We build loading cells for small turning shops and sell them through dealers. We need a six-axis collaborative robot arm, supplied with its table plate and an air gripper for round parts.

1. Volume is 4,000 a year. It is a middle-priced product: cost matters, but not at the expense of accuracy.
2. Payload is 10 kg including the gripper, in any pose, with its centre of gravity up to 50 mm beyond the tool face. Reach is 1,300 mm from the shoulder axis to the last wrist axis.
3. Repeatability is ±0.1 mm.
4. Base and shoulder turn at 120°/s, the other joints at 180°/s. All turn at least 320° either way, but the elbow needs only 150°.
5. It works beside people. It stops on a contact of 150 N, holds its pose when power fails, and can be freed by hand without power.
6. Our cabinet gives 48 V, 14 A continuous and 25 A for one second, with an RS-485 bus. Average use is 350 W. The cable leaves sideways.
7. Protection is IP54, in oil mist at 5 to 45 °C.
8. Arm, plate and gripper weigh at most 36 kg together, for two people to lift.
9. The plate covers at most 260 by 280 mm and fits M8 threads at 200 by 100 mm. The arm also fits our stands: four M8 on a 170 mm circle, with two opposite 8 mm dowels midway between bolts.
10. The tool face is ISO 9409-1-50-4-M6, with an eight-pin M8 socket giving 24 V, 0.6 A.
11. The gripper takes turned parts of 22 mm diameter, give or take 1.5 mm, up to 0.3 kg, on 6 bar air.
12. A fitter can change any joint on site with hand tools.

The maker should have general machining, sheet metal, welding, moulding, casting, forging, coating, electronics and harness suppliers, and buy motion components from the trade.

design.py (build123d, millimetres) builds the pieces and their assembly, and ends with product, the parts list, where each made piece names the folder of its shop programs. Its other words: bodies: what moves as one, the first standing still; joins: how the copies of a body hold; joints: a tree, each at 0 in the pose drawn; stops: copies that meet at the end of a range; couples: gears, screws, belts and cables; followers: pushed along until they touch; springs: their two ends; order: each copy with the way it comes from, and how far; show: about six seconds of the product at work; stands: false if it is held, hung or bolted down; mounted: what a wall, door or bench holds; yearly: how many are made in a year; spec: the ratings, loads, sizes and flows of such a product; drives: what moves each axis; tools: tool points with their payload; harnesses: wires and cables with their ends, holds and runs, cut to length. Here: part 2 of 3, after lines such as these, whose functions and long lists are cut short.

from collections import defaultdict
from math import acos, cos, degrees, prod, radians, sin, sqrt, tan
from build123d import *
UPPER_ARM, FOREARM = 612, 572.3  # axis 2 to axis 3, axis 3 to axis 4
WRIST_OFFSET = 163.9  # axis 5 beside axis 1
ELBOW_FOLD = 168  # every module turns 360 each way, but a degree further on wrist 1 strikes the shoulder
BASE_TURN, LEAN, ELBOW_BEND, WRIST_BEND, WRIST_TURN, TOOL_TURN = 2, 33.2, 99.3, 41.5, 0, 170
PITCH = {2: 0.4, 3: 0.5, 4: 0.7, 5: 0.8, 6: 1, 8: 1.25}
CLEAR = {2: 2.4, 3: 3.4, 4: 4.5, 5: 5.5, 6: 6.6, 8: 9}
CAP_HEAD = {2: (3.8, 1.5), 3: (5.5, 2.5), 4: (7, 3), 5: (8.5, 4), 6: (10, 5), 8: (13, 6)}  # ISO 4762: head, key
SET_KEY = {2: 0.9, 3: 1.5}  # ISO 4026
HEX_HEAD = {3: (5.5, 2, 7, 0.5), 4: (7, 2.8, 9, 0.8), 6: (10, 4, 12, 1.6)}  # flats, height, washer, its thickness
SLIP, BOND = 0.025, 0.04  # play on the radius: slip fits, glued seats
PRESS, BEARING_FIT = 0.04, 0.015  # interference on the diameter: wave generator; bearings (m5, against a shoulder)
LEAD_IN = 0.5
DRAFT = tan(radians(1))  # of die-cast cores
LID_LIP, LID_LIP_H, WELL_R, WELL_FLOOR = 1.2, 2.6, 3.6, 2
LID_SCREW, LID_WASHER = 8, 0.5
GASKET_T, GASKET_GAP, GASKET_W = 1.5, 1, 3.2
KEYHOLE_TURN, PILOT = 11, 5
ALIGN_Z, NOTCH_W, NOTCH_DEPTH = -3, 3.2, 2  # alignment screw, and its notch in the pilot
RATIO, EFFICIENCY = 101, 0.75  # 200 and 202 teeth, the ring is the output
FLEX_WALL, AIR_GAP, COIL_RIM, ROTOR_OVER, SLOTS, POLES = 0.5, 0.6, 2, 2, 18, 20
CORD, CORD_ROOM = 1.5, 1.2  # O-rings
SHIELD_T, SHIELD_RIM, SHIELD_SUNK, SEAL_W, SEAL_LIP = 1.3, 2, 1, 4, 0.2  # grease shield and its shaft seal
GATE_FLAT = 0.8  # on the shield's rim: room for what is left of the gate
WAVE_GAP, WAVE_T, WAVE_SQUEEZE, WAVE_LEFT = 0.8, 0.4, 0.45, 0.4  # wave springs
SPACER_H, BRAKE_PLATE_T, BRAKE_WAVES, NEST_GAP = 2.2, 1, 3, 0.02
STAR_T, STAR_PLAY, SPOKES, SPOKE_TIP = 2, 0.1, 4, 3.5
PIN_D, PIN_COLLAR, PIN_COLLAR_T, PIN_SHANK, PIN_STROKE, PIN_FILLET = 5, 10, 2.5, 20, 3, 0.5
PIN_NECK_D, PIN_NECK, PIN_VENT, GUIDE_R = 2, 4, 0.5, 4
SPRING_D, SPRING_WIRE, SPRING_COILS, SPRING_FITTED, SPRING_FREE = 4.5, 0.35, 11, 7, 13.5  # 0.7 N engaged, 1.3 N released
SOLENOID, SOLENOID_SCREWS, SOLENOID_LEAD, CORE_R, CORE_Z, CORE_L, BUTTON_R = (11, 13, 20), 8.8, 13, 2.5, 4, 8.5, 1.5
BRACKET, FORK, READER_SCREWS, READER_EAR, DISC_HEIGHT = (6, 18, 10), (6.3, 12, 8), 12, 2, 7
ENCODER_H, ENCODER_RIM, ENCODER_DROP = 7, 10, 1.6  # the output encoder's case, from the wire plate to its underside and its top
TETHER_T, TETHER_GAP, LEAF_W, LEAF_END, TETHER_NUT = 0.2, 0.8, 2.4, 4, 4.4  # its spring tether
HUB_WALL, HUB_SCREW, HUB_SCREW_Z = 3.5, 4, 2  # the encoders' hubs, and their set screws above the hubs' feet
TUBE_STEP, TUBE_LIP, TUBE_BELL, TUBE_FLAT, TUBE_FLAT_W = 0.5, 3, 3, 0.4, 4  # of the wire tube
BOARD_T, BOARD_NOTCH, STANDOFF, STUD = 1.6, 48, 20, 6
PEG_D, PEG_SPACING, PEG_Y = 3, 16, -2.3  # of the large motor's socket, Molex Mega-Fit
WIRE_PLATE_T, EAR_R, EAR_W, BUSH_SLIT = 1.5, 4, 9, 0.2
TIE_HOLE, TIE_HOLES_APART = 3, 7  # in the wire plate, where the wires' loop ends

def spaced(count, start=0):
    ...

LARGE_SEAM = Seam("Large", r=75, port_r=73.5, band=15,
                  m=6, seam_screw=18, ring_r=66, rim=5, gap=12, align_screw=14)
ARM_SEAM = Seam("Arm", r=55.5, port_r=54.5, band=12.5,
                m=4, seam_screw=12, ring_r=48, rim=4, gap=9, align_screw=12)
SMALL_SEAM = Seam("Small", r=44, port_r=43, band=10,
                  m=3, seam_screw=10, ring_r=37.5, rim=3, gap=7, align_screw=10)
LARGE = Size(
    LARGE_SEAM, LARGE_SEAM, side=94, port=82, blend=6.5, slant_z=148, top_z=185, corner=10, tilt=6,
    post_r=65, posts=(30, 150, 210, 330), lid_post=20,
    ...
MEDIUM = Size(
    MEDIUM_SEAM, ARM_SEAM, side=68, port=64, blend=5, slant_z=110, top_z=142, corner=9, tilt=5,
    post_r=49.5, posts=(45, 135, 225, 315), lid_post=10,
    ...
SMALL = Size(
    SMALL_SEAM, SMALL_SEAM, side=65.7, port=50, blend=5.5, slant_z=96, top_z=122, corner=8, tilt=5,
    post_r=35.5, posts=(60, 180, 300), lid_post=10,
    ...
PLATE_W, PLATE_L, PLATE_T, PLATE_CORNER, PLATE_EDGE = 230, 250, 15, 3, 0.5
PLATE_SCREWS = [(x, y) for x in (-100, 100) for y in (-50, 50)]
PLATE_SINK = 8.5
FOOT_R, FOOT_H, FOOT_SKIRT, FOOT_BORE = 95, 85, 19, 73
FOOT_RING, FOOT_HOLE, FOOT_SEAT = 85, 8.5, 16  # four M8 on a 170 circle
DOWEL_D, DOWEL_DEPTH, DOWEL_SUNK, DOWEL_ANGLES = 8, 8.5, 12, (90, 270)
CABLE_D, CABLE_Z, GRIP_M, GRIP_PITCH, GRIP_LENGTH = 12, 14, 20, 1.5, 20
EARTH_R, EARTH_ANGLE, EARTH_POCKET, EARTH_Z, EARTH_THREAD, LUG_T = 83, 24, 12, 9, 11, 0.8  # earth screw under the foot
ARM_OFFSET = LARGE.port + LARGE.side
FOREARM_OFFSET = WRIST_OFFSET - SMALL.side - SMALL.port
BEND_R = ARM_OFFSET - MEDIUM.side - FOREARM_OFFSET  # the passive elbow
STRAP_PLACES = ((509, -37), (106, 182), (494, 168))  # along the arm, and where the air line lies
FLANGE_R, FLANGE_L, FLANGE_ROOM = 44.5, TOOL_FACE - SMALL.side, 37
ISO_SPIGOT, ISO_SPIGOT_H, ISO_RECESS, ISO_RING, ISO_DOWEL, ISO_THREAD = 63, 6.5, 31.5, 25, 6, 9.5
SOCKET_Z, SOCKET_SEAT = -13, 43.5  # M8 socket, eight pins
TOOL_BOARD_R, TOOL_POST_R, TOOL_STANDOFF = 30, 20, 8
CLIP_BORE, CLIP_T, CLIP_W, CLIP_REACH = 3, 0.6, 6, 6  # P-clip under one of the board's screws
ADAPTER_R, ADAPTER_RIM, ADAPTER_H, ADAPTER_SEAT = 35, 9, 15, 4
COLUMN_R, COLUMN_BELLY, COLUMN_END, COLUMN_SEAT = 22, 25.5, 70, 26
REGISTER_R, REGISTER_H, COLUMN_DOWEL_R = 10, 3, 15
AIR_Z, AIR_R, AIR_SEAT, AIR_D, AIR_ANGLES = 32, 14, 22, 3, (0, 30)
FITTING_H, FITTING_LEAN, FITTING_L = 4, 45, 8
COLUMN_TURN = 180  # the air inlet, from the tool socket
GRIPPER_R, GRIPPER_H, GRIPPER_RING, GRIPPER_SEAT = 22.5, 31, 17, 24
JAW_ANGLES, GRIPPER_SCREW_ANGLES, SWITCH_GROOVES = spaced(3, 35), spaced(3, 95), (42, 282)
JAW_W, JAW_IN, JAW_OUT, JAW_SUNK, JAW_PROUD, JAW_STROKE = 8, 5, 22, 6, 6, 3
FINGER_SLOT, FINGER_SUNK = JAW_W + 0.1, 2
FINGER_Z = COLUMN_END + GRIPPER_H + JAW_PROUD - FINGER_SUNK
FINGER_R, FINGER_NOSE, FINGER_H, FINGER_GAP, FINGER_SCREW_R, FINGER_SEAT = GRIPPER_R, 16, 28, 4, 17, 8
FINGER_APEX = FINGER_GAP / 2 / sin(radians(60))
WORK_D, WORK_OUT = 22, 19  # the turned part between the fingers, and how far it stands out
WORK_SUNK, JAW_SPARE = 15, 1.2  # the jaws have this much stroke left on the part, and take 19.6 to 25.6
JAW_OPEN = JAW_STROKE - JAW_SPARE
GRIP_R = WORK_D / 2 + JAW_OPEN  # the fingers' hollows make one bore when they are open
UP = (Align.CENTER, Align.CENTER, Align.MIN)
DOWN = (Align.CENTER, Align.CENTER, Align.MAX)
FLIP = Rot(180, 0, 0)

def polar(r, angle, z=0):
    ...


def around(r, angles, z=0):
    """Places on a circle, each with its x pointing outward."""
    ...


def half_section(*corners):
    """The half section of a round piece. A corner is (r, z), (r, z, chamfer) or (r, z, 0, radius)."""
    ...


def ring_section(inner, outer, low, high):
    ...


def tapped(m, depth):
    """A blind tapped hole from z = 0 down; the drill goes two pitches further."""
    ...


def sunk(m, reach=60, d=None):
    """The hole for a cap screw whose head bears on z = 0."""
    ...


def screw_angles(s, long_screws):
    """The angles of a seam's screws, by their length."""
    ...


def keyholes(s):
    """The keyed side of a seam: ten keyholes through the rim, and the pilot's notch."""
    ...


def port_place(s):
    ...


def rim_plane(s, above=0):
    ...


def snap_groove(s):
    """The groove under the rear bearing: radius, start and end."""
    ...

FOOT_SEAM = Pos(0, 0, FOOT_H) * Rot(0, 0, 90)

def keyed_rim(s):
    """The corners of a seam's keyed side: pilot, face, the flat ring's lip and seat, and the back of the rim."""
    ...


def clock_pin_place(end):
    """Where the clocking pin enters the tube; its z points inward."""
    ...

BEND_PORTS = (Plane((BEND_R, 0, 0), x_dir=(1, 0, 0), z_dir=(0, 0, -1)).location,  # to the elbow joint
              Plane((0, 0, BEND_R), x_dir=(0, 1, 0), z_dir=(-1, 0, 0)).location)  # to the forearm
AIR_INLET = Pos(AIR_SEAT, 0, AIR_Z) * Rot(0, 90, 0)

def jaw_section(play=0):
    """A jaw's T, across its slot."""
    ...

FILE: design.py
def make_gripper_body():
    with BuildPart() as body:
        revolve(half_section((0, -REGISTER_H), (REGISTER_R - SLIP, -REGISTER_H, LEAD_IN), (REGISTER_R - SLIP, 0),
                             (GRIPPER_R, 0, LEAD_IN), (GRIPPER_R, GRIPPER_H, LEAD_IN), (0, GRIPPER_H)), Axis.Z)
        for place in around(JAW_IN - JAW_SPARE, JAW_ANGLES, GRIPPER_H):
            extrude(place * jaw_section(0.03), GRIPPER_R, mode=Mode.SUBTRACT)
        with Locations(*around(GRIPPER_RING, GRIPPER_SCREW_ANGLES, GRIPPER_SEAT)):
            add(sunk(3), mode=Mode.SUBTRACT)
        with Locations(*around(GRIPPER_R, SWITCH_GROOVES)):  # grooves for position switches
            Box(5, 2, GRIPPER_H, align=UP, mode=Mode.SUBTRACT)
        with Locations(*around(AIR_R, AIR_ANGLES)):
            Cylinder(AIR_D / 2, 5, align=UP, mode=Mode.SUBTRACT)
        for z in (5, 21):  # the side ports, plugged
            with Locations(Pos(GRIPPER_R - 1, 0, z) * Rot(0, 90, 0)):
                Cylinder(3.5, 6, align=UP)
    return body.part


def make_gripper_jaw():
    with BuildPart() as jaw:
        extrude(Pos(JAW_IN, 0, 0) * jaw_section(), JAW_OUT - JAW_IN)
        with Locations((FINGER_SCREW_R, 0, JAW_PROUD)):
            add(tapped(3, 8), mode=Mode.SUBTRACT)
    return jaw.part


def finger_section():
    return half_section((0, 0), (FINGER_R, 0, 1), (FINGER_R, 0.6 * FINGER_H, 0, 8), (FINGER_NOSE, FINGER_H), (0, FINGER_H))


def make_finger():
    with BuildPart() as finger:
        revolve(finger_section().rotate(Axis.Z, 180), Axis.Z)
        with BuildSketch():
            with Locations((FINGER_APEX, 0)):
                Polygon((0, 0), polar(60, -60)[:2], polar(60, 60)[:2], align=None)
        extrude(amount=FINGER_H, mode=Mode.INTERSECT)
        Box(3 * FINGER_R, FINGER_SLOT, FINGER_SUNK, align=UP, mode=Mode.SUBTRACT)  # sits astride the jaw
        with Locations((FINGER_SCREW_R, 0, FINGER_SEAT)):
            add(sunk(3), mode=Mode.SUBTRACT)
        with Locations((-JAW_OPEN, 0, FINGER_H)):  # the hollow that grips, with its lead-in
            Cylinder(GRIP_R, WORK_SUNK, align=DOWN, mode=Mode.SUBTRACT)
            Cone(GRIP_R, GRIP_R + 1, 1, align=DOWN, mode=Mode.SUBTRACT)
    return finger.part


def make_workpiece():
    with BuildPart() as work:
        Cylinder(WORK_D / 2, WORK_SUNK + WORK_OUT, align=UP)
        chamfer(work.edges().filter_by(GeomType.CIRCLE), LEAD_IN)
    return work.part


# ================================================================ made pieces inside a joint
def output_flange_section(s):
    """Pilot and keyed rim for the next part; register and O-ring seat for the gear; seats of bearing and wire tube."""
    lip, seal, seal_z = s.spline_z + 2.5, s.seal_bore / 2 + CORD + 0.3, s.spline_z - CORD_ROOM
    tube, floor = s.tube_r + TUBE_STEP, s.front_z - WAVE_GAP
    return half_section((tube, -PILOT, 0.3), *keyed_rim(s), (s.hub_r, lip, LEAD_IN), (s.spline_r + SLIP, lip, LEAD_IN),
                        (s.spline_r + SLIP, s.spline_z), (seal, s.spline_z), (seal, seal_z), (s.bearing_r, seal_z, 0.3),
                        (s.bearing_r, floor), (tube, floor))


def make_output_flange(s):
    with BuildPart() as flange:
        revolve(output_flange_section(s), Axis.Z)
        add(keyholes(s), mode=Mode.SUBTRACT)
        with Locations(*around(s.out_ring, s.out_angles, s.out_seat)):
            add(FLIP * sunk(s.gear_m), mode=Mode.SUBTRACT)
    return flange.part


def wire_tube_section(s):
    bore, lip, seat, floor = s.tube_bore / 2, -PILOT - 1.2, s.tube_r + TUBE_STEP + s.tube_press / 2, s.front_z - WAVE_GAP
    return half_section((bore, lip, 0, TUBE_BELL), (s.tube_r + TUBE_LIP, lip, 0.3), (s.tube_r + TUBE_LIP, -PILOT), (seat, -PILOT), (seat, floor - 0.6),
                        (s.tube_r, floor), (s.tube_r, s.tube_end, 0.3), (bore, s.tube_end, 0.3))


def make_wire_tube(s):
    """Keeps the wires off the motor shaft, and brings the output's angle back to the encoder, which rides on its end."""
    with BuildPart() as tube:
        revolve(wire_tube_section(s), Axis.Z)
        with Locations((s.tube_r - TUBE_FLAT, 0, s.hub_foot + HUB_SCREW_Z)):  # flat for the hub's set screw
            Box(2, s.tube_r, TUBE_FLAT_W, align=(Align.MIN, Align.CENTER, Align.CENTER), mode=Mode.SUBTRACT)
    return tube.part


def motor_shaft_section(s, stock=0):
    """Seats for front bearing, wave generator, shaft seal, rotor and rear bearing; behind these, the brake's circlip groove."""
    seat, cam, rotor, collar = s.shaft_r + BEARING_FIT / 2 + stock, s.cam_r + PRESS / 2 + stock, s.rotor_r - BOND, s.rotor_r + 1.5
    step, rotor_z, rotor_top = s.front_z + s.bearing_w, s.stack_z - ROTOR_OVER, s.stack_top + ROTOR_OVER
    tail, lip, clip_top = s.shaft_r - SLIP + stock, s.lip_r + stock, s.clip_z + s.clip_t
    return half_section((s.shaft_bore / 2, s.front_z), (seat, s.front_z, LEAD_IN), (seat, step), (cam, step, LEAD_IN),
                        (cam, s.cross_z), (lip, s.cross_z, 0.3), (lip, s.land_end), (s.lip_r + 1, s.land_end),
                        (s.lip_r + 1, rotor_z - 2, 0, 1), (collar, rotor_z - 2),
                        (collar, rotor_z), (rotor, rotor_z), (rotor, rotor_top, LEAD_IN), (s.cam_r, rotor_top, 0, 1),
                        (s.cam_r, s.bearing_z), (seat, s.bearing_z), (seat, s.bearing_top - 0.5), (tail, s.bearing_top),
                        (tail, s.clip_z - 0.1), (s.groove_r, s.clip_z - 0.1), (s.groove_r, clip_top), (tail, clip_top),
                        (tail, s.shaft_end, 0.3), (s.shaft_bore / 2, s.shaft_end))


def keyway_start(s):
    """The middle of the keyway's round end."""
    return s.bearing_top + SPACER_H


def make_motor_shaft(s):
    with BuildPart() as shaft:
        revolve(motor_shaft_section(s), Axis.Z)
        with BuildSketch(Plane.YZ.offset(s.keyway_r)):  # drives the brake plates and the encoder disc
            with Locations((0, keyway_start(s) + 15)):
                SlotCenterToCenter(30, s.keyway[0], rotation=90)
        extrude(amount=2, mode=Mode.SUBTRACT)
    return shaft.part


def grease_shield_faces(s):
    """The corners of the shield's two sides, from the seal's shoulder to the rim: toward the gear, and toward the motor."""
    top, floor, mouth = s.seat_z + SHIELD_SUNK, s.seal_z + SEAL_W + 0.3, s.pitch_r - FLEX_WALL - 1.5
    foot, rim, hole = mouth - (top - floor) * 1.5 * DRAFT, s.motor_r + SHIELD_RIM - BOND, s.lip_r + 1.5
    return ([(hole, s.seal_z - SHIELD_T), (s.seal_r + SHIELD_T, s.seal_z - SHIELD_T, 0, 0.8), (s.seal_r + SHIELD_T + 0.1, floor - SHIELD_T, 0, 0.5),
             (foot, floor - SHIELD_T, 0, 1.8), (mouth, top - SHIELD_T, 0, 0.5), (rim, top - SHIELD_T), (rim, top)],
            [(hole, s.seal_z), (s.seal_r, s.seal_z), (s.seal_r, floor, 0.4), (foot - SHIELD_T, floor, 0, 0.5), (mouth - SHIELD_T, top)])


def gate_plane(s):
    """The flat on the shield's rim, with its draft."""
    return Plane((s.motor_r + SHIELD_RIM - GATE_FLAT, 0, s.seat_z + SHIELD_SUNK), z_dir=(1, 0, -2 * DRAFT))


def make_grease_shield(s):
    """A funnel in the flexspline's mouth: with its shaft seal it keeps the gear's grease out of the motor."""
    gear_side, motor_side = grease_shield_faces(s)
    with BuildPart() as shield:
        revolve(half_section(*gear_side, *motor_side[::-1]), Axis.Z)
        split(bisect_by=gate_plane(s), keep=Keep.BOTTOM)
    return shield.part


def bearing_spacer_section(s):
    return ring_section(s.shaft_r + SLIP, s.bearing_r - 2.7, 0, SPACER_H)


def make_bearing_spacer(s):
    """Through it the brake's spring clamps the rear bearing's inner ring on the shaft's shoulder."""
    with BuildPart() as spacer:
        revolve(bearing_spacer_section(s), Axis.Z)
    return spacer.part


def brake_tab(s):
    """The radius at which a brake plate's tab ends, and its width."""
    return s.keyway_r + 0.1, s.keyway[0] - 0.15


def make_brake_plate(s):
    """One on each face of the star. Its tab lies in the shaft's keyway, so that the brake slips on these faces only."""
    tip, width = brake_tab(s)
    with BuildPart() as plate:
        with BuildSketch():
            Circle(s.shim_r)
            Circle(s.shaft_r + STAR_PLAY, mode=Mode.SUBTRACT)
            with Locations((tip, 0)):
                Rectangle(2, width, align=(Align.MIN, Align.CENTER))
        extrude(amount=BRAKE_PLATE_T)
    return plate.part


def star_corners(s):
    """The brake star's outline, as (x, y, radius). Its spokes taper: they are light, and spring when one strikes the pin."""
    root = s.shim_r + 0.5
    spoke = [(root, -s.spoke / 2, 3), (s.star_r, -SPOKE_TIP / 2, 1), (s.star_r, SPOKE_TIP / 2, 1), (root, s.spoke / 2, 3),
             (*polar(root + 1, 180 / SPOKES)[:2], root / 2)]
    return [(*tuple(Vector(x, y).rotate(Axis.Z, a))[:2], radius) for a in spaced(SPOKES) for x, y, radius in spoke]


def rounded_outline(corners):
    with BuildSketch() as outline:
        Polygon(*[c[:2] for c in corners], align=None)
        for x, y, radius in corners:
            fillet(outline.vertices().sort_by_distance((x, y))[0], radius)
    return outline.sketch


def make_brake_star(s):
    with BuildPart() as star:
        with BuildSketch():
            add(rounded_outline(star_corners(s)))
            Circle(s.shaft_r + STAR_PLAY, mode=Mode.SUBTRACT)
        extrude(amount=STAR_T)
    return star.part


def brake_pin_section(stock=0):
    shank, collar, neck = PIN_D / 2 - 0.05 + stock, PIN_COLLAR / 2, PIN_NECK_D / 2
    return half_section((0, -PIN_SHANK), (shank, -PIN_SHANK, 0.3), (shank, 0, 0, PIN_FILLET), (collar, 0, 0.3), (collar, PIN_COLLAR_T, 0.3),
                        (neck, PIN_COLLAR_T, 0, PIN_FILLET), (neck, PIN_COLLAR_T + PIN_NECK, 0.2), (0, PIN_COLLAR_T + PIN_NECK))


def make_brake_pin():
    """Its spring lifts the collar between the star's spokes; the solenoid pushes it clear.
    It runs dry on its phosphate coat, and a flat along its shank vents the blind guide. It is 1 mm into the star after 4 ms."""
    with BuildPart() as pin:
        revolve(brake_pin_section(), Axis.Z)
        with Locations((PIN_D / 2 - PIN_VENT, 0, -PIN_FILLET)):
            Box(PIN_D, PIN_D, PIN_SHANK, align=(Align.MIN, Align.CENTER, Align.MAX), mode=Mode.SUBTRACT)
    return pin.part


def make_brake_spring():
    with BuildPart() as spring:
        revolve(ring_section(SPRING_D / 2 - SPRING_WIRE, SPRING_D / 2, 0, SPRING_FITTED), Axis.Z)
    return spring.part


def make_reader_bracket():
    """The reader is set to its disc with a gauge before the screws are tightened."""
    with BuildPart() as bracket:
        Box(*BRACKET, align=UP)
        with GridLocations(0, READER_SCREWS, 1, 2):
            Hole(2 / 2)
    return bracket.part


def pair(r, angle, apart, z=0):
    """Two screws side by side, across a radius."""
    return [Rot(0, 0, angle) * Pos(r, side * apart / 2, z) for side in (-1, 1)]


def board_holes(s):
    """The drive board's mounting holes and the hole for the solenoid's rod, as (place, diameter)."""
    small = pair(s.pin_r, s.pin_angle, SOLENOID_SCREWS) + pair(s.bracket_r, s.reader_angle, READER_SCREWS)
    return [(p, 3.2) for p in around(s.post_r, s.posts) + around(s.pin_r, [s.pin_angle])] + [(p, 2.2) for p in small]


def make_drive_board(s):
    with BuildPart() as board:
        with BuildSketch():
            Circle(s.board_r)
            Circle(s.board_bore, mode=Mode.SUBTRACT)
            with Locations((s.board_flat, 0)):  # the wires come up from the port here
                Rectangle(s.r, BOARD_NOTCH if s is LARGE else 2 * s.r, align=(Align.MIN, Align.CENTER), mode=Mode.SUBTRACT)
            for place, d in board_holes(s):
                with Locations(place):
                    Circle(d / 2, mode=Mode.SUBTRACT)
            if s is LARGE:
                with Locations(Pos(s.plugs["J5"][:2]) * Pos(0, PEG_Y)), GridLocations(PEG_SPACING, 0, 2, 1):
                    Circle(PEG_D / 2, mode=Mode.SUBTRACT)
        extrude(amount=BOARD_T)
    return board.part


def make_tool_board():
    with BuildPart() as board:
        with BuildSketch():
            Circle(TOOL_BOARD_R)
            with Locations(*around(TOOL_POST_R, SMALL.posts)):
                Circle(3.2 / 2, mode=Mode.SUBTRACT)
        extrude(amount=BOARD_T)
    return board.part


def wire_plate_corners(s):
    """The wire plate's outline, as (x, y, radius): an ear on each standoff, and bays for plugs, reader and solenoid."""
    corners = []
    for a, b in zip(s.posts, (*s.posts[1:], s.posts[0] + 360)):
        corners += [(*tuple(Vector(s.post_r + EAR_R, side * EAR_W / 2).rotate(Axis.Z, a))[:2], 3) for side in (-1, 1)]
        middle = (a + b) / 2
        if middle in (180, 360) or s is SMALL:
            bay = [(s.post_r - EAR_R, EAR_W / 2, a), (s.disc_r, -s.bay, middle), (s.disc_r, s.bay, middle), (s.post_r - EAR_R, -EAR_W / 2, b)]
            corners += [(*tuple(Vector(x, y).rotate(Axis.Z, angle))[:2], 6) for x, y, angle in bay]
    return corners


def tether_feet(s, z=0):
    return pair(s.leaf_reach - TETHER_NUT / 2, 0, 2 * s.leaf_r + TETHER_NUT + 1, z)


def wire_plate_holes(s):
    """For the bush, the standoffs, the encoder's tether and the tie, as (place, diameter)."""
    r, angle = s.loop
    return ([(Pos(), s.bush[0])] + [(p, 3.2) for p in around(s.post_r, s.posts)] + [(p, CLEAR[2]) for p in tether_feet(s)]
            + [(Pos(polar(r + side * TIE_HOLES_APART / 2, angle)), TIE_HOLE) for side in (-1, 1)])


def make_wire_plate(s):
    with BuildPart() as plate:
        with BuildSketch():
            add(rounded_outline(wire_plate_corners(s)))
            for place, d in wire_plate_holes(s):
                with Locations(place):
                    Circle(d / 2, mode=Mode.SUBTRACT)
        extrude(amount=WIRE_PLATE_T)
    return plate.part


# ================================================================ bought units and standard parts
def raceway(r, z, depth):
    """The corners of a vee in which balls or rollers run."""
    return [(r, z - depth), (r - depth, z), (r, z + depth)]


def drilled_ring(inner, outer, low, high, ring, angles, d, outside=(), inside=()):
    with BuildPart() as part:
        revolve(half_section((inner, low), (outer, low, LEAD_IN), *outside, (outer, high, LEAD_IN), (inner, high), *inside[::-1]), Axis.Z)
        with Locations(*around(ring, angles, low)):
            Cylinder(d / 2, high - low, align=UP, mode=Mode.SUBTRACT)
    return part.part


def make_circular_spline(s):
    return drilled_ring(s.pitch_r + 0.1, s.spline_r, s.spline_z, s.cross_z, s.out_ring, s.out_angles, CLEAR[s.gear_m])


def make_cross_roller_inner_ring(s):
    return drilled_ring(s.pitch_r + 1.5, s.spline_r + 1, s.cross_z, s.cross_z + s.cross_t - 0.5, s.out_ring, s.out_angles, s.gear_m,
                        outside=raceway(s.spline_r + 1, s.cross_z + s.cross_t / 2, 1.5))


def make_cross_roller_outer_ring(s):
    return drilled_ring(s.spline_r + 1.05, s.gear_r, s.cross_z, s.cross_z + s.cross_t, s.gear_ring, s.gear_angles, CLEAR[s.gear_m],
                        inside=raceway(s.spline_r + 1.05, s.cross_z + s.cross_t / 2, 1.5))


def make_flexspline(s):
    """A thin hat, whose brim is clamped between the output bearing and the housing."""
    inner, brim, brim_z, web_z = s.pitch_r - FLEX_WALL, s.gear_ring - s.gear_m - 1, s.seat_z - s.brim_t, s.seat_z - 1
    with BuildPart() as hat:
        revolve(half_section((inner, s.spline_z + 0.5), (s.pitch_r, s.spline_z + 0.5), (s.pitch_r, web_z - FLEX_WALL),
                             (brim, web_z - FLEX_WALL), (brim, brim_z), (s.gear_r, brim_z), (s.gear_r, s.seat_z, LEAD_IN),
                             (brim, s.seat_z), (brim, web_z), (inner, web_z)), Axis.Z)
        with Locations(*around(s.gear_ring, s.gear_angles, brim_z)):
            Cylinder(CLEAR[s.gear_m] / 2, s.brim_t, align=UP, mode=Mode.SUBTRACT)
    return hat.part


def make_wave_generator(s):
    outer, low = s.pitch_r - FLEX_WALL - 0.1, s.spline_z + 0.5
    with BuildPart() as cam:
        revolve(half_section((s.cam_r, low, LEAD_IN), (outer, low), (outer, s.cross_z, LEAD_IN), (s.cam_r, s.cross_z, 0.3)), Axis.Z)
    return cam.part


def make_stator(s):
    with BuildPart() as stack:
        revolve(half_section((s.stator_r, s.stack_z), (s.motor_r, s.stack_z), (s.motor_r, s.stack_top, 0.3),
                             (s.stator_r, s.stack_top)), Axis.Z)
        with Locations(*around(s.stator_r, spaced(SLOTS, 10), s.stack_z)):
            Box(2.4, 1.2, s.stack, align=UP, mode=Mode.SUBTRACT)  # slot mouths between the teeth
    return stack.part


def lead_exit(s):
    """Where the leads leave the potted nose, which lies in the housing's window and so clocks the stator."""
    return Rot(0, 0, s.window_angle) * Pos(s.stator_r + 4, 0, s.room_z)


def make_windings(s):
    inner, outer = s.stator_r + 1.3, s.motor_r - COIL_RIM
    with BuildPart() as coils:
        for root, tip in ((s.stack_z, s.stack_z - s.coil), (s.stack_top, s.stack_top + s.coil)):
            revolve(half_section((inner, root), (outer, root), (outer, tip, 0.8), (inner, tip, 0.8)), Axis.Z)
            with Locations(*around((inner + outer) / 2, spaced(SLOTS, 10), tip)):
                Box(outer - inner + 2, 0.8, 1.5 * s.coil, mode=Mode.SUBTRACT)
        with BuildSketch(Plane.XY.offset(s.room_z + 2)):
            with Locations(*around(s.stator_r + 4, [s.window_angle])):
                RectangleRounded(2.7, s.window - 0.6, 1, align=(Align.MAX, Align.CENTER))
        extrude(amount=-5)
    return coils.part


def make_rotor(s):
    outer, low, high = s.stator_r - AIR_GAP, s.stack_z - ROTOR_OVER, s.stack_top + ROTOR_OVER
    with BuildPart() as rotor:
        revolve(half_section((s.rotor_r, low, LEAD_IN), (outer, low), (outer, high), (s.rotor_r, high)), Axis.Z)
        with Locations(*around(outer, spaced(POLES), low)):
            Box(outer - s.rotor_r, 0.5, high - low, align=UP, mode=Mode.SUBTRACT)  # between the magnets
    return rotor.part


def make_bearing_inner_ring(s):
    with BuildPart() as ring:
        revolve(half_section((s.shaft_r, 0, 0.3), (s.race_r, 0), *raceway(s.race_r, s.bearing_w / 2, 0.7), (s.race_r, s.bearing_w),
                             (s.shaft_r, s.bearing_w, 0.3)), Axis.Z)
    return ring.part


def make_bearing_outer_ring(s):
    """With the balls and both seals."""
    seal, land, w = s.race_r + 0.05, s.bearing_r - 1.5, s.bearing_w
    with BuildPart() as ring:
        revolve(half_section((seal, 0.3), (land, 0.3), (land, 0), (s.bearing_r, 0, 0.3), (s.bearing_r, w, 0.3), (land, w),
                             (land, w - 0.3), (seal, w - 0.3), *raceway(seal, w / 2, 0.7)[::-1]), Axis.Z)
    return ring.part


def wave_washer(inner, gap, thickness, waves, width):
    """It stands higher than the gap that it is squeezed into."""
    rise = (gap + WAVE_SQUEEZE - thickness) / 2
    heights = {a: rise * (1 + cos(radians(waves * a))) - WAVE_SQUEEZE / 2 for a in spaced(8 * waves)}
    rims = [Edge.make_spline([polar(r, a, z) for a, z in heights.items()], periodic=True) for r in (inner, inner + width)]
    with BuildPart() as washer:
        extrude(Face.make_surface_from_curves(*rims), amount=thickness, dir=(0, 0, 1))
    return washer.part


def make_bearing_wave_washer(s):
    return wave_washer(s.bearing_r - 2.3, WAVE_GAP, WAVE_T, s.bearing_waves, 1.9)


def make_brake_wave_washer(s):
    """One flat wire, whose turns lie in each other: it is soft, so that the stack's tolerances count for little."""
    (turns, pitch, width), inner = s.clutch, s.shaft_r + 0.2
    turn = wave_washer(inner, pitch + WAVE_LEFT, pitch - NEST_GAP, BRAKE_WAVES, width)
    with BuildPart() as washer:
        with Locations(*[(0, 0, k * pitch) for k in range(turns)]):
            add(turn)
        with Locations((inner + width / 2, 0, pitch / 2 + WAVE_LEFT + WAVE_SQUEEZE / 2)):
            Box(width / 2, 1, (turns - 1) * pitch, align=UP)
    return washer.part


def make_brake_shim(s):
    with BuildPart() as shim:
        revolve(ring_section(s.shaft_r + 0.05, s.shim_r, 0, s.shim_t), Axis.Z)
    return shim.part


def make_circlip(s):
    with BuildPart() as clip:
        with BuildSketch():
            with Locations((-0.5, 0)):
                Circle(s.groove_r + 2.2)
            with Locations(*pair(s.groove_r + 1.2, 0, 7)):
                Circle(2)
                Circle(0.7, mode=Mode.SUBTRACT)
            Circle(s.groove_r, mode=Mode.SUBTRACT)
            Rectangle(2 * s.groove_r, s.keyway[0] + 0.3, align=(Align.MIN, Align.CENTER), mode=Mode.SUBTRACT)
        extrude(amount=s.clip_t)
    return clip.part


def make_snap_ring(s):
    """Flat wire without lugs, which would meet the shaft's shoulder."""
    groove, low, high = snap_groove(s)
    with BuildPart() as ring:
        revolve(ring_section(groove - s.snap[1], groove, low, high), Axis.Z, 340)
    return ring.part


def make_shaft_seal(s):
    """Its lip points at the gear."""
    heel, tip = s.seal_r - 1, s.lip_r - SEAL_LIP
    with BuildPart() as seal:
        revolve(half_section((heel, 0), (s.seal_r, 0, 0.3), (s.seal_r, SEAL_W), (s.lip_r + 0.5, SEAL_W), (tip, 1.2), (s.lip_r + 0.8, 0.8),
                             (s.lip_r + 1.3, SEAL_W - 1), (heel, SEAL_W - 1)), Axis.Z)
    return seal.part


def make_solenoid_frame():
    with BuildPart() as coil:
        Box(*SOLENOID, align=UP)
        chamfer(coil.edges().filter_by(Axis.Z), 1.5)
        Cylinder(1.05, SOLENOID[2], align=UP, mode=Mode.SUBTRACT)
        with Locations((0, 0, CORE_Z)):
            Cylinder(CORE_R + 0.05, CORE_L + PIN_STROKE, align=UP, mode=Mode.SUBTRACT)
            Cylinder(BUTTON_R + 0.05, SOLENOID[2], align=UP, mode=Mode.SUBTRACT)
        with GridLocations(0, SOLENOID_SCREWS, 1, 2):
            Cylinder(2 / 2, 4.5, align=UP, mode=Mode.SUBTRACT)
    return coil.part


def make_solenoid_plunger():
    """Switched on: its rod holds the brake pin down. Its button stays sunk in the frame, where no wire can lean on it;
    pushed with the lid's key, it frees the joint by hand."""
    rod, top = SMALL.collar_z + PIN_COLLAR_T + PIN_NECK - SMALL.board_top, SOLENOID[2] - PIN_STROKE - 0.5
    with BuildPart() as plunger:
        revolve(half_section((0, rod), (1, rod), (1, CORE_Z), (CORE_R, CORE_Z), (CORE_R, CORE_Z + CORE_L),
                             (BUTTON_R, CORE_Z + CORE_L), (BUTTON_R, top, 0.3), (0, top)), Axis.Z)
    return plunger.part


def hub_screw_place(r, foot):
    """The head of a hub's set screw, whose tip bears on a flat at the radius r. Its key comes in over the low side of the rim."""
    return Pos(r + HUB_SCREW, 0, foot + HUB_SCREW_Z) * Rot(0, 90, 0)


def make_encoder_disc(s):
    """Its hub is a cap, which stops on the shaft's end."""
    hub, top = s.shaft_r + HUB_WALL, s.disc_z + 0.5
    with BuildPart() as disc:
        revolve(half_section((s.shaft_r, s.disc_foot, 0.3), (hub, s.disc_foot), (hub, s.disc_z), (s.disc_r, s.disc_z), (s.disc_r, top),
                             (s.shaft_bore / 2, top), (s.shaft_bore / 2, s.shaft_end), (s.shaft_r, s.shaft_end)), Axis.Z)
        with Locations(hub_screw_place(s.keyway_r, s.disc_foot)):
            Cylinder(2 / 2, 2 * HUB_SCREW, mode=Mode.SUBTRACT)
    return disc.part

def make_encoder_reader():
    """An optical fork; its ear lies on the bracket, and the disc runs through its slot."""
    with BuildPart() as reader:
        Box(BRACKET[0], BRACKET[1], READER_EAR, align=UP)
        with Locations((-BRACKET[0] / 2, 0, READER_EAR)):
            Box(FORK[0], FORK[1], FORK[2], align=(Align.MAX, Align.CENTER, Align.MAX))
        with Locations((-BRACKET[0] / 2 - 2.5, 0, DISC_HEIGHT + 0.25 - BRACKET[2])):
            Box(FORK[0], FORK[1], 1.7, align=(Align.MAX, Align.CENTER, Align.CENTER), mode=Mode.SUBTRACT)
        with GridLocations(0, READER_SCREWS, 1, 2):
            Hole(CLEAR[2] / 2)
    return reader.part


def make_encoder_hub(s):
    """The output encoder's turning part, with its magnet ring. It slides on the wire tube as far as its case lets it."""
    bore, hub = s.tube_r + SLIP, s.tube_r + HUB_WALL
    with BuildPart() as ring:
        revolve(half_section((bore, s.hub_foot, LEAD_IN), (hub, s.hub_foot), *raceway(hub, s.tube_end - 2, 0.7), (hub, s.tube_end),
                             (bore, s.tube_end)), Axis.Z)
        with Locations(hub_screw_place(s.tube_r - TUBE_FLAT, s.hub_foot)):
            Cylinder(2 / 2, 2 * HUB_SCREW, mode=Mode.SUBTRACT)
    return ring.part


def make_encoder_case(s):
    """With the read head and a ball bearing of its own, which centres the magnet ring and keeps its gap."""
    bore, low = s.tube_r + HUB_WALL + 0.05, s.plate_z - ENCODER_H
    with BuildPart() as case:
        revolve(half_section((bore, low), (s.encoder_r, low, LEAD_IN), (s.encoder_r, s.encoder_top), (bore, s.encoder_top),
                             *raceway(bore, s.tube_end - 2, 0.7)[::-1]), Axis.Z)
        with BuildSketch(Plane.XY.offset(s.leaf_z)):  # two lugs for the tether
            with Locations((0, s.leaf_reach)):
                Rectangle(2 * (s.leaf_r - TETHER_T), LEAF_END, align=(Align.CENTER, Align.MAX))
            Circle(s.encoder_r - 1, mode=Mode.SUBTRACT)
        extrude(amount=LEAF_W)
    return case.part


def make_encoder_tether(s):
    """The encoder's stator coupling, of spring strip. Two leaves lead from a ring to the wire plate, and two across them to the case:
    the case follows the wire tube's runout with under 0.3 N for 0.1 mm, and cannot turn."""
    ring_z = s.encoder_top + TETHER_GAP
    with BuildPart() as leaf:
        with BuildSketch(Plane.XZ.offset(TETHER_T / 2)):
            with Locations((-s.leaf_reach, s.leaf_z)):
                Rectangle(2 * s.leaf_reach, LEAF_W, align=Align.MIN)
                Rectangle(LEAF_END, ring_z - s.leaf_z, align=Align.MIN)
        extrude(amount=-TETHER_T)
    with BuildPart() as tether:
        with BuildSketch(Plane.XY.offset(ring_z)):
            RectangleRounded(2 * s.leaf_r, 2 * s.leaf_r, s.leaf_r - s.leaf_reach)
            Circle(s.tube_r + HUB_WALL, mode=Mode.SUBTRACT)
        extrude(amount=-TETHER_T)
        with Locations(*[place for turn in (0, 90) for place in pair(0, turn, 2 * s.leaf_r - TETHER_T)]):
            add(leaf.part)
        with BuildSketch(Plane.XY.offset(s.leaf_z)):  # the feet, each with a pressed-in spacer nut
            with Locations(*tether_feet(s)):
                Rectangle(TETHER_NUT, TETHER_NUT + 1)
        extrude(amount=TETHER_T)
        with Locations(*tether_feet(s, s.plate_z)):
            Cylinder(TETHER_NUT / 2 - 0.2, s.plate_z - s.leaf_z, align=DOWN)
            Cylinder(2 / 2, s.plate_z - s.leaf_z, align=DOWN, mode=Mode.SUBTRACT)
    return tether.part


def make_wire_bush(hole, clear):
    """A slit snap bush: it goes round the wires after their plugs have passed the plate's hole, and they turn freely in it."""
    bore, neck, lip = clear / 2, hole / 2, hole / 2 + 1.2
    with BuildPart() as bush:
        revolve(half_section((bore, -2, 0, 0.8), (neck - 0.3, -2), (neck + 0.4, 0), (neck, 0), (neck, WIRE_PLATE_T), (lip, WIRE_PLATE_T),
                             (lip, WIRE_PLATE_T + 2, 0, 0.8), (bore, WIRE_PLATE_T + 2, 0, 1.5)), Axis.Z)
        Box(hole, BUSH_SLIT, hole, align=(Align.MAX, Align.CENTER, Align.CENTER), mode=Mode.SUBTRACT)
    return bush.part


def make_cable_clip():
    middle = (-CLIP_REACH, CLIP_BORE / 2 + CLIP_T)
    with BuildPart() as clip:
        with BuildSketch(Plane.XZ):
            with Locations((-CLIP_REACH, 0)):
                Rectangle(CLIP_REACH + CLIP_W / 2, 2 * CLIP_T, align=(Align.MIN, Align.MIN))
            with Locations(middle):
                Circle(CLIP_BORE / 2 + CLIP_T)
                Circle(CLIP_BORE / 2, mode=Mode.SUBTRACT)
        extrude(amount=CLIP_W / 2, both=True)
        Hole(CLEAR[3] / 2)
    return clip.part


def make_o_ring(bore):
    with BuildPart() as ring:
        Torus((bore + CORD) / 2, CORD / 2)
    return ring.part


def make_standoff(length):
    with BuildPart() as standoff:
        with BuildSketch():
            RegularPolygon(5.5 / 2, 6, major_radius=False, rotation=30)
        extrude(amount=length)
        Cylinder(3 / 2, STUD, align=DOWN)
        with Locations((0, 0, length)):
            Cylinder(3 / 2, STUD + 1, align=DOWN, mode=Mode.SUBTRACT)
    return standoff.part


def key_socket(flats, depth):
    with BuildPart() as socket:
        with BuildSketch():
            RegularPolygon(flats / 2, 6, major_radius=False)
        extrude(amount=-depth)
    return socket.part


def make_cap_screw(m, length):
    head, key = CAP_HEAD[m]
    with BuildPart() as screw:
        revolve(half_section((0, -length), (m / 2, -length), (m / 2, 0), (head / 2, 0), (head / 2, m, m / 10), (0, m)), Axis.Z)
        add(Pos(0, 0, m) * key_socket(key, 0.55 * m), mode=Mode.SUBTRACT)
    return screw.part


def make_lid_screw():
    """A button head on a captive nylon washer, which seals the lid's hole."""
    tip, top = LID_WASHER - LID_SCREW, LID_WASHER + 1.65
    with BuildPart() as screw:
        revolve(half_section((0, tip), (1.5, tip), (1.5, 0), (3, 0), (3, LID_WASHER), (2.85, LID_WASHER), (2.85, top, 0, 1.4), (0, top)), Axis.Z)
        add(Pos(0, 0, top) * key_socket(2, 1.1), mode=Mode.SUBTRACT)
    return screw.part


def make_seam_screw(s, length):
    """A hexagon screw with its captive washer."""
    flats, height, washer, thick = HEX_HEAD[s.m]
    with BuildPart() as screw:
        with BuildSketch(Plane.XY.offset(thick)):
            RegularPolygon(flats / 2, 6, major_radius=False, rotation=30)
        extrude(amount=height)
        Cylinder(washer / 2, thick, align=UP)
        Cylinder(s.m / 2, length - thick, align=DOWN)
    return screw.part


def make_set_screw(m, length):
    with BuildPart() as screw:
        revolve(half_section((0, -length), (m / 2, -length, PITCH[m] * 0.6), (m / 2, 0), (0, 0)), Axis.Z)
        add(key_socket(SET_KEY[m], m / 2), mode=Mode.SUBTRACT)
    return screw.part


def make_dowel(d, length):
    with BuildPart() as pin:
        Cylinder(d / 2, length, align=UP)
        chamfer(pin.edges().filter_by(GeomType.CIRCLE), LEAD_IN)
    return pin.part


def make_cord_grip():
    """It is screwed in flush with thread sealant, which seals and locks it"""
    with BuildPart() as grip:
        revolve(half_section((CABLE_D / 2, -GRIP_LENGTH), (GRIP_M / 2, -GRIP_LENGTH, 1), (GRIP_M / 2, 0, 1), (CABLE_D / 2, 0)), Axis.Z)
    return grip.part


def make_tool_socket():
    """M8, eight pins, IEC 61076-2-104."""
    with BuildPart() as socket:
        revolve(half_section((0, -10), (4, -10), (4, 0), (5.2, 0), (5.2, 2), (4, 2), (4, 8, 0.4), (2.9, 8), (2.9, 3), (0, 3)), Axis.Z)
        with Locations(Pos(0, 0, 3), *around(1.7, spaced(7), 3)):
            Cylinder(0.3, 4, align=UP)
    return socket.part


def make_air_fitting():
    """A push-in fitting whose sleeve leans toward the wrist."""
    with BuildPart() as fitting:
        Cylinder(5 / 2, 4, align=DOWN)
        Cylinder(4, FITTING_H + 3, align=UP)
        with Locations(Pos(0, 0, FITTING_H) * Rot(0, FITTING_LEAN, 0)):
            Cylinder(3.5, FITTING_L, align=UP)
            Cylinder(1.2, FITTING_L, align=UP, mode=Mode.SUBTRACT)
        with Locations((0, 0, FITTING_H + 1)):
            Cylinder(1.3, FITTING_H + 5, align=DOWN, mode=Mode.SUBTRACT)
    return fitting.part


# ================================================================ where the links and modules stand
def frame(origin, x, z):
    return Plane(origin, x_dir=x, z_dir=z).location


X, Y, Z = Vector(1, 0, 0), Vector(0, 1, 0), Vector(0, 0, 1)
FOOT = Pos(0, 0, PLATE_T)
TURRET = FOOT * Pos(0, 0, FOOT_H) * Rot(0, 0, BASE_TURN)
UPPER = TURRET * Pos(0, ARM_OFFSET, LARGE.side) * Rot(0, -LEAN, 0)  # z along the upper arm
FORE = UPPER * Pos(0, FOREARM_OFFSET - ARM_OFFSET, UPPER_ARM) * Rot(0, -ELBOW_BEND, 0)  # z along the forearm
WRIST = FORE * Pos(0, WRIST_OFFSET - FOREARM_OFFSET, FOREARM) * Rot(0, WRIST_BEND, 0)  # z along axis 5
HAND = WRIST * Pos(0, 0, SMALL.side + SMALL.port) * Rot(0, 0, WRIST_TURN)  # -x along axis 6

BASE = TURRET * Rot(0, 0, 90)
SHOULDER = UPPER * frame(-Y * LARGE.side, Z, Y)
ELBOW = UPPER * frame(Z * UPPER_ARM - Y * MEDIUM.side, -Z, Y)
WRIST_1 = FORE * frame(Z * FOREARM + Y * SMALL.side, -Z, -Y)
WRIST_2 = WRIST * frame(Z * SMALL.side, -Y, -Z)
WRIST_3 = HAND * frame(-X * SMALL.side, -Z, X)
BEND = FORE * frame((Y + Z) * BEND_R, -Z, -Y)
FLANGE = WRIST_3 * Rot(0, 0, TOOL_TURN)
TOOL = FLANGE * Pos(0, 0, -FLANGE_L) * FLIP
COLUMN = TOOL * Rot(0, 0, COLUMN_TURN)
STRAPS = [arm * Pos(0, 0, z) * Rot(0, 0, turn) for arm, (z, turn) in zip((UPPER, FORE, FORE), STRAP_PLACES)]

# ================================================================ copies, and how they go together
PLACES, BODIES = defaultdict(list), defaultdict(list, foot=[])
JOINS, JOINTS, INNER_JOINTS, COUPLES, DRIVES, SPRINGS, STOPS, FOLLOWERS = [], [], [], [], [], [], [], []


def point(place, *xyz):
    return [round(v, 4) for v in (place * Pos(*xyz)).position]


def way(place, *xyz):
    return [round(v, 7) for v in (place * Pos(*xyz)).position - place.position]


def put(piece, body, place, spots=(Pos(),)):
    """Sets copies of a piece on a body, and gives their names."""
    first = len(PLACES[piece])
    PLACES[piece] += [place * spot for spot in spots]
    names = [f"{piece}-{k + 1}" for k in range(first, len(PLACES[piece]))]
    BODIES[body] += names
    return names


def join(how, these, those):
    JOINS.extend([this, that, how] for this in these for that in those)


def step(names, place, side, travel):
    return {"put": names, "from": way(place, side), "travel": travel}


def group(name, first, *steps):
    return {"group": name, "steps": [{"put": first}, *steps]}


class Module:
    """One joint. Its case stands at one place and its output, which it turns, at another on the same axis."""

    def __init__(m, name, s, at, case, out, output, case_moves, travel=(-360, 360)):
        m.name, m.s, m.at, m.case, m.out, m.output = name, s, at, case, out, output
        m.motor, m.brake, m.release = f"{name} motor", f"{name} brake pin", f"{name} brake plunger"
        m.housing = m.put("housing", case, at)
        m.steps = [{"put": m.housing}, *m.drive_steps(), *m.brake_steps(), *m.board_steps()]
        axis = {"at": point(at, 0, 0, s.side), "axis": way(at, Z)}
        on, moves = (output, case) if case_moves else (case, output)
        JOINTS.append({"name": name, "type": "hinge", "on": on, "moves": moves, **axis, "range": travel})
        INNER_JOINTS.append({"name": m.motor, "type": "hinge", "on": case, "moves": m.motor, **axis})
        COUPLES.append({"follows": m.motor, "drive": name, "ratio": -RATIO if case_moves else RATIO,
                        "between": m.cam + (m.flexspline if case_moves else m.spline), "unit": True})
        DRIVES.append({"joint": name, "by": m.stator + m.rotor, "rated": s.rated, "peak": s.peak, "speed": s.speed, "brake": True})

    def put(m, piece, *where):
        return put(f"{m.s.name} {piece}", *where)

    def drive_steps(m):
        """From the output side: rear bearing, stator, motor shaft, grease shield, gear and output flange."""
        s, at, out, far = m.s, m.at, m.out, m.s.top_z
        m.keyway_at, m.flat_at = at * Rot(0, 0, s.key_angle), at * Rot(0, 0, s.hub_angle)
        m.stator, m.windings = m.put("stator", m.case, at), m.put("windings", m.case, at)
        m.shaft, m.rotor = m.put("motor shaft", m.motor, m.keyway_at), m.put("rotor", m.motor, at)
        m.cam, m.flexspline = m.put("wave generator", m.motor, at), m.put("flexspline", m.case, at)
        front, rear = [m.put("bearing inner ring", m.motor, at * Pos(0, 0, z)) + m.put("bearing outer ring", body, at * Pos(0, 0, z))
                       for body, z in ((m.output, s.front_z), (m.case, s.bearing_z))]
        snap_ring, washer = m.put("snap ring", m.case, at), m.put("bearing wave washer", m.output, out * Pos(0, 0, s.front_z - WAVE_GAP))
        shield, shaft_seal = m.put("grease shield", m.case, at), m.put("shaft seal", m.case, at * Pos(0, 0, s.seal_z))
        m.spline = m.put("circular spline", m.output, out)
        gear = m.flexspline + m.put("cross roller outer ring", m.case, at) + m.put("cross roller inner ring", m.output, out) + m.spline
        gear_screws = m.put("gear screw", m.case, at, [p * FLIP for p in around(s.gear_ring, s.gear_angles, s.cross_z)])
        m.flange, m.tube = m.put("output flange", m.output, out), m.put("wire tube", m.output, m.flat_at)
        seal = m.put("grease seal", m.output, out * Pos(0, 0, s.spline_z - CORD_ROOM / 2))
        flange_screws = m.put("gear screw", m.output, out, [p * FLIP for p in around(s.out_ring, s.out_angles, s.out_seat)])
        join("glue", m.stator + shield, m.housing)
        join("glue", m.rotor, m.shaft)
        join("press", shaft_seal, shield)
        join("press", m.tube, m.flange)
        join("press", m.cam + front[:1] + rear[:1], m.shaft)  # the press backs the shaft's end through the open lid side
        return [step(rear, at, -Z, far), step(snap_ring, at, -Z, far), step(m.stator + m.windings, at, -Z, far),
                group(f"{m.name} shaft", m.shaft, step(m.rotor, at, Z, far)), step([f"@{m.name} shaft"], at, -Z, far),
                group(f"{m.name} shield", shield, step(shaft_seal, at, Z, 50)), step([f"@{m.name} shield"], at, -Z, 70),
                step(gear, at, -Z, 70), step(gear_screws, at, -Z, 70), step(m.cam, at, -Z, 40), step(front, at, -Z, 20),
                group(f"{m.name} flange", m.flange, step(m.tube, at, -Z, far), step(washer, at, Z, far), step(seal, at, Z, far)),
                step([f"@{m.name} flange"], at, -Z, far), step(flange_screws, at, -Z, 50)]

    def brake_steps(m):
        """From the lid side: spring and pin, then the star in its slipping stack, which stays dry."""
        s, at = m.s, m.at
        m.pin_at = at * Rot(0, 0, s.pin_angle) * Pos(s.pin_r, 0, 0)
        spring = put("Brake spring", m.case, m.pin_at * Pos(0, 0, s.spring_z))
        m.pin = put("Brake pin", m.brake, m.pin_at * Pos(0, 0, s.collar_z))
        star, between_spokes = f"{m.name} brake star", at * Rot(0, 0, s.pin_angle + 180 / SPOKES)
        stack = [m.put(piece, star, between_spokes * Pos(0, 0, z)) if piece == "brake star" else m.put(piece, m.motor, m.keyway_at * Pos(0, 0, z))
                 for piece, z in (("bearing spacer", s.bearing_top), ("brake plate", s.star_z - BRAKE_PLATE_T), ("brake star", s.star_z),
                                  ("brake plate", s.star_z + STAR_T), ("brake wave washer", s.clutch_z), ("brake shim", s.shim_z),
                                  ("circlip", s.clip_z))]
        join("snap", stack[-1], m.shaft)
        INNER_JOINTS.append({"name": star, "type": "hinge", "on": m.motor, "moves": star, "at": point(at, 0, 0, s.star_z + STAR_T / 2),
                             "axis": way(at, Z), "holds_by": stack[3] + stack[2]})
        for name, z in ((m.release, s.board_top + CORE_Z), (m.brake, s.guide_z - PIN_SHANK / 2)):
            INNER_JOINTS.append({"name": name, "type": "slide", "on": m.case, "moves": name,
                                 "at": point(m.pin_at, 0, 0, z), "axis": way(at, Z), "range": [0, PIN_STROKE]})
        SPRINGS.append({"copy": spring[0], "from": [m.case, point(m.pin_at, 0, 0, s.spring_z)],
                        "to": [m.brake, point(m.pin_at, 0, 0, s.spring_z + SPRING_FITTED)]})
        return [step(names, at, Z, 80) for names in (spring, m.pin, *stack)]

    def board_steps(m):
        """The drive board with its solenoid, both encoders, and the wire plate."""
        s, at, case = m.s, m.at, m.case
        m.reader_at = at * Rot(0, 0, s.reader_angle) * Pos(s.bracket_r, 0, s.board_top + BRACKET[2])
        m.board = m.put("drive board", case, at * Pos(0, 0, s.board_z))
        m.solenoid = put("Brake solenoid", case, m.pin_at * Pos(0, 0, s.board_top))
        plunger = put("Solenoid plunger", m.release, m.pin_at * Pos(0, 0, s.board_top))
        bracket = put("Reader bracket", case, m.reader_at * Pos(0, 0, -BRACKET[2]))
        under = pair(s.pin_r, s.pin_angle, SOLENOID_SCREWS, s.board_z) + pair(s.bracket_r, s.reader_angle, READER_SCREWS, s.board_z)
        board_screws = put("Unit screw", case, at, [p * FLIP for p in under])
        disc, m.reader = m.put("encoder disc", m.motor, m.keyway_at), put("Encoder reader", case, m.reader_at)
        reader_screws = put("Unit screw", case, m.reader_at, pair(0, 0, READER_SCREWS, READER_EAR))
        m.encoder, hub = m.put("encoder case", case, at), m.put("encoder hub", m.output, m.flat_at)
        tether, encoder_screws = m.put("encoder tether", case, at), put("Unit screw", case, at, tether_feet(s, s.plate_z + WIRE_PLATE_T))
        m.plate = m.put("wire plate", case, at * Pos(0, 0, s.plate_z))
        m.bush = m.put("wire bush", case, at * Pos(0, 0, s.plate_z))
        lower = put(f"Standoff {STANDOFF}", case, at, around(s.post_r, s.posts, s.board_top))
        m.lid_posts = put(f"Standoff {s.lid_post}", case, at, around(s.post_r, s.posts, s.plate_z + WIRE_PLATE_T))
        disc_screw = put("Hub screw", m.motor, m.keyway_at * hub_screw_place(s.keyway_r, s.disc_foot))
        m.hub_screw = put("Hub screw", m.output, m.flat_at * hub_screw_place(s.tube_r - TUBE_FLAT, s.hub_foot))
        FOLLOWERS.append({"joint": m.brake, "between": m.pin + plunger, "toward": 1})
        STOPS.extend({"joint": m.release, "at": end, "between": plunger + m.solenoid} for end in (0, PIN_STROKE))
        # the hub's screw is tightened last, while the encoder's tether is at rest
        return [group(f"{m.name} board", m.board, step(m.solenoid + plunger, at, Z, 20), step(bracket, at, Z, 20),
                      step(board_screws, at, -Z, 20)),
                step([f"@{m.name} board"], at, Z, 70), step(disc, at, Z, 60), step(disc_screw, m.keyway_at, X, 6),
                {"put": m.reader, "path": [way(m.reader_at, 0, -BRACKET[1] - 1, 0), way(at, 0, 0, 60)]}, step(reader_screws, at, Z, 60),
                step(lower, at, Z, 60),
                group(f"{m.name} wire plate", m.plate, step(tether + m.encoder + hub, at, -Z, 15), step(encoder_screws, at, Z, 15)),
                step([f"@{m.name} wire plate"], at, Z, 50), step(m.lid_posts, at, Z, 50), step(m.hub_screw, m.flat_at, X, 6)]

    def built(m, *more):
        return {"group": m.name, "steps": [*m.steps, *more]}

    def lid_steps(m):
        s, at = m.s, m.at
        gasket = m.put("lid gasket", m.case, at * rim_plane(s, GASKET_GAP - GASKET_T).location)
        m.lid = m.put("lid", m.case, at)
        screws = put("Lid screw", m.case, at, around(s.post_r, s.posts, s.well_z + WELL_FLOOR))
        join("glue", gasket, m.lid)
        join("snap", m.bush, m.plate)
        return [step(m.bush, at, Z, 15), group(f"{m.name} lid", m.lid, step(gasket, at, -Z, 60)),
                step([f"@{m.name} lid"], at, Z, 80), step(screws, at, Z, 40)]


def seam_screw_name(s, length):
    return f"Seam screw M{s.m}" + f"x{length}" * (length != s.seam_screw)


class Connection:
    """One seam: its screws stand in the tapped part, and the keyed part is pushed over them and twisted home."""

    def __init__(c, s, at, body, keyed, slides=False, long_screws={}):
        c.at = at
        c.screws = [name for length, angles in screw_angles(s, long_screws).items()
                    for name in put(seam_screw_name(s, length), body, at, around(s.ring_r, angles, s.rim))]
        tip = s.pilot_r - NOTCH_DEPTH + 0.7  # the alignment screw stands free in its notch; thread locker holds and seals it
        c.key = put(f"Alignment screw {s.align_screw}", body, at * Pos(tip + s.align_screw, 0, ALIGN_Z) * Rot(0, 90, 0))
        c.slide_ring = [put(f"{s.name} slide ring", body, at)] if slides else []
        c.band = put(f"{s.name} flat ring", body, at)
        join("press", c.band, [keyed])  # stretched on by hand

    def started(c):
        return step(c.screws, c.at, Z, 55)

    def closed(c, name, side):
        """side: 1 if the keyed part is the one that is brought up."""
        twist = {"at": point(c.at, 0, 0, 0), "axis": way(c.at, Z), "angle": -side * KEYHOLE_TURN}
        return [{**step([f"@{name}"], c.at, side * Z, 60), "turn": twist},
                *[step(ring, c.at, Z, 15) for ring in (*c.slide_ring, c.band)], step(c.key, c.at, X, 25)]


def arm_tube(name, body, *ends):
    """A tube with its two bonded and pinned ends, each (piece, place, sizes)."""
    _, first, (*_, start, angle) = ends[0]
    tube, steps = put(name, body, first * Rot(0, 0, angle) * Pos(0, 0, start)), []
    for piece, at, end in ends:
        pin_at = at * clock_pin_place(end)
        fitting, pin = put(piece, body, at), put("Clocking pin", body, pin_at * Pos(0, 0, 0.1))
        join("glue", fitting, tube)
        join("press", pin, fitting)
        steps += [step(fitting, at, -Z, 60), step(pin, pin_at, -Z, 15)]
    return group(name, tube, *steps)


base = Module("base", LARGE, BASE, "shoulder link", FOOT * FOOT_SEAM, "foot", True)
shoulder = Module("shoulder", LARGE, SHOULDER, "upper arm", BASE * port_place(LARGE), "shoulder link", True)
# the elbow's controller allows 360 each way too; its range is listed as far as the arm clears itself
elbow = Module("elbow", MEDIUM, ELBOW, "upper arm", BEND * BEND_PORTS[0], "forearm", False, (ELBOW_BEND - ELBOW_FOLD, ELBOW_BEND + ELBOW_FOLD))
wrist_1 = Module("wrist 1", SMALL, WRIST_1, "forearm", WRIST_2 * port_place(SMALL), "wrist 1 link", False)
wrist_2 = Module("wrist 2", SMALL, WRIST_2, "wrist 1 link", WRIST_3 * port_place(SMALL), "wrist 2 link", False)
wrist_3 = Module("wrist 3", SMALL, WRIST_3, "wrist 2 link", FLANGE, "tool", False)
MODULES = (base, shoulder, elbow, wrist_1, wrist_2, wrist_3)
seam = {m: Connection(m.s, m.out, m.output, m.flange[0], True, LARGE.long_screws if m is shoulder else {}) for m in MODULES}
upper_start = Connection(LARGE_SEAM, SHOULDER * port_place(LARGE), "upper arm", "Upper arm shoulder end-1", long_screws=LARGE.long_screws)
upper_end = Connection(ARM_SEAM, ELBOW * port_place(MEDIUM), "upper arm", "Upper arm elbow end-1")
fore_start = Connection(ARM_SEAM, BEND * BEND_PORTS[1], "forearm", "Forearm elbow end-1")
fore_end = Connection(SMALL_SEAM, WRIST_1 * port_place(SMALL), "forearm", "Forearm wrist end-1")

TOOL_BOARD = FLANGE * Pos(0, 0, TOOL_STANDOFF - FLANGE_ROOM)
TOOL_SOCKET = FLANGE * Pos(SOCKET_SEAT, 0, SOCKET_Z) * Rot(0, 90, 0)
CORD_GRIP = FOOT * Pos(FOOT_R, 0, CABLE_Z) * Rot(0, 90, 0)
EARTH = FOOT * Rot(0, 0, EARTH_ANGLE) * Pos(EARTH_R, 0, EARTH_Z) * FLIP
AIR_FITTINGS = [COLUMN * turn * AIR_INLET for turn in around(0, AIR_ANGLES)]
GRIPPER = COLUMN * Pos(0, 0, COLUMN_END)
CLIP = TOOL_BOARD * Pos(-TOOL_POST_R, 0, BOARD_T)


def foot_steps():
    plate, foot = put("Adapter plate", "foot", Pos()), put("Foot", "foot", FOOT)
    dowels = put("Foot dowel", "foot", FOOT, around(FOOT_RING, DOWEL_ANGLES, 0.2 - DOWEL_SUNK))
    bolts = put("Foot bolt", "foot", FOOT, around(FOOT_RING, spaced(4, 45), FOOT_SEAT))
    table_screws = put("Table screw", "foot", Pos(), [Pos(x, y, PLATE_T - PLATE_SINK) for x, y in PLATE_SCREWS])
    return [{"put": plate}, step(table_screws, FOOT, Z, 30), step(dowels, FOOT, Z, 30),
            group("wired foot", foot, step(put("Cord grip", "foot", CORD_GRIP), CORD_GRIP, Z, 40),
                  step(put("Earth screw", "foot", EARTH * Pos(0, 0, LUG_T)), EARTH, Z, 25)),
            step(["@wired foot"], FOOT, Z, 40), step(bolts, FOOT, Z, 110)]


def tool_flange_group():
    posts = around(TOOL_POST_R, SMALL.posts)
    return group("tool flange", put("Tool flange", "tool", FLANGE),
                 step(put("Tool standoff", "tool", FLANGE * Pos(0, 0, -FLANGE_ROOM), posts), FLANGE, Z, 50),
                 step(put("Tool board", "tool", TOOL_BOARD), FLANGE, Z, 50),
                 step(put("Cable clip", "tool", CLIP), FLANGE, Z, 50),
                 step(put("Tool board screw", "tool", TOOL_BOARD * Pos(0, 0, BOARD_T), posts[::2])
                      + put("Tool board screw", "tool", CLIP * Pos(0, 0, 2 * CLIP_T)), FLANGE, Z, 50),
                 step(put("Tool socket", "tool", TOOL_SOCKET), TOOL_SOCKET, Z, 25), seam[wrist_3].started())


def gripper_steps():
    """Adapter, column and gripper go on one after the other, each with screws that a straight driver reaches from below."""
    adapter, body = put("Gripper adapter", "tool", TOOL), put("Gripper body", "tool", GRIPPER)
    tool_dowel = put("Tool dowel", "tool", TOOL * Pos(ISO_RING, 0, -6.2))
    column_dowel = put("Column dowel", "tool", TOOL * Pos(-COLUMN_DOWEL_R, 0, ADAPTER_H - 5.8))
    jaws, fingers = [], []
    for k, place in enumerate(around(0, JAW_ANGLES)):
        name, at = f"jaw {k + 1}", COLUMN * place
        jaw = put("Gripper jaw", name, at * Pos(0, 0, COLUMN_END + GRIPPER_H))
        finger = put("Finger", name, at * Pos(0, 0, FINGER_Z))
        screw = put("Finger screw", name, at * Pos(FINGER_SCREW_R, 0, FINGER_Z + FINGER_SEAT))
        jaws += jaw
        fingers += [step(names, TOOL, Z, 50) for names in (finger, screw)]
        JOINTS.append({"name": name, "type": "slide", "on": "tool", "moves": name, "at": point(at, FINGER_SCREW_R, 0, FINGER_Z - JAW_PROUD),
                       "axis": way(at, X), "range": [-JAW_SPARE, JAW_OPEN], "after": {"workpiece": 2 * WORK_SUNK}})
        DRIVES.append({"joint": name, "by": body + jaw, "rated": 70, "peak": 90, "speed": 60, "brake": False})
    work_at = TOOL * Pos(0, 0, FINGER_Z + FINGER_H - WORK_SUNK)
    INNER_JOINTS.append({"name": "workpiece", "type": "slide", "on": "tool", "moves": "workpiece", "at": point(work_at, 0, 0, WORK_SUNK / 2),
                         "axis": way(TOOL, Z), "range": [0, 2 * WORK_SUNK], "comes_out": True, "holds_by": ["Finger-1", "Workpiece-1"]})
    column = group("column", put("Gripper column", "tool", COLUMN), *[step(put("Air fitting", "tool", place), place, Z, 30) for place in AIR_FITTINGS],
                   step(put("Air seal", "tool", GRIPPER, around(AIR_R, AIR_ANGLES, -CORD_ROOM / 2)), TOOL, Z, 10))
    return [step(tool_dowel, TOOL, Z, 20), step(adapter, TOOL, Z, 30),
            step(put("Adapter screw", "tool", TOOL, around(ISO_RING, spaced(4, 45), ADAPTER_SEAT)), TOOL, Z, 30),
            step(column_dowel, TOOL, Z, 20), column, step(["@column"], TOOL, Z, 30),
            step(put("Column screw", "tool", COLUMN * Pos(0, 0, COLUMN_SEAT)), TOOL, Z, 80), step(body + jaws, TOOL, Z, 30),
            step(put("Gripper screw", "tool", GRIPPER, around(GRIPPER_RING, GRIPPER_SCREW_ANGLES, GRIPPER_SEAT)), TOOL, Z, 50),
            *fingers, step(put("Workpiece", "workpiece", work_at), TOOL, Z, 30)]


def strap_steps():
    straps = put("Upper arm strap", "upper arm", STRAPS[0]) + put("Forearm strap", "forearm", STRAPS[1]) + put("Wrist strap", "forearm", STRAPS[2])
    join("tie", straps[:1], ["Upper arm tube-1"])
    join("tie", straps[1:], ["Forearm tube-1"])
    return [{"put": straps, "in_place": "wound"}]
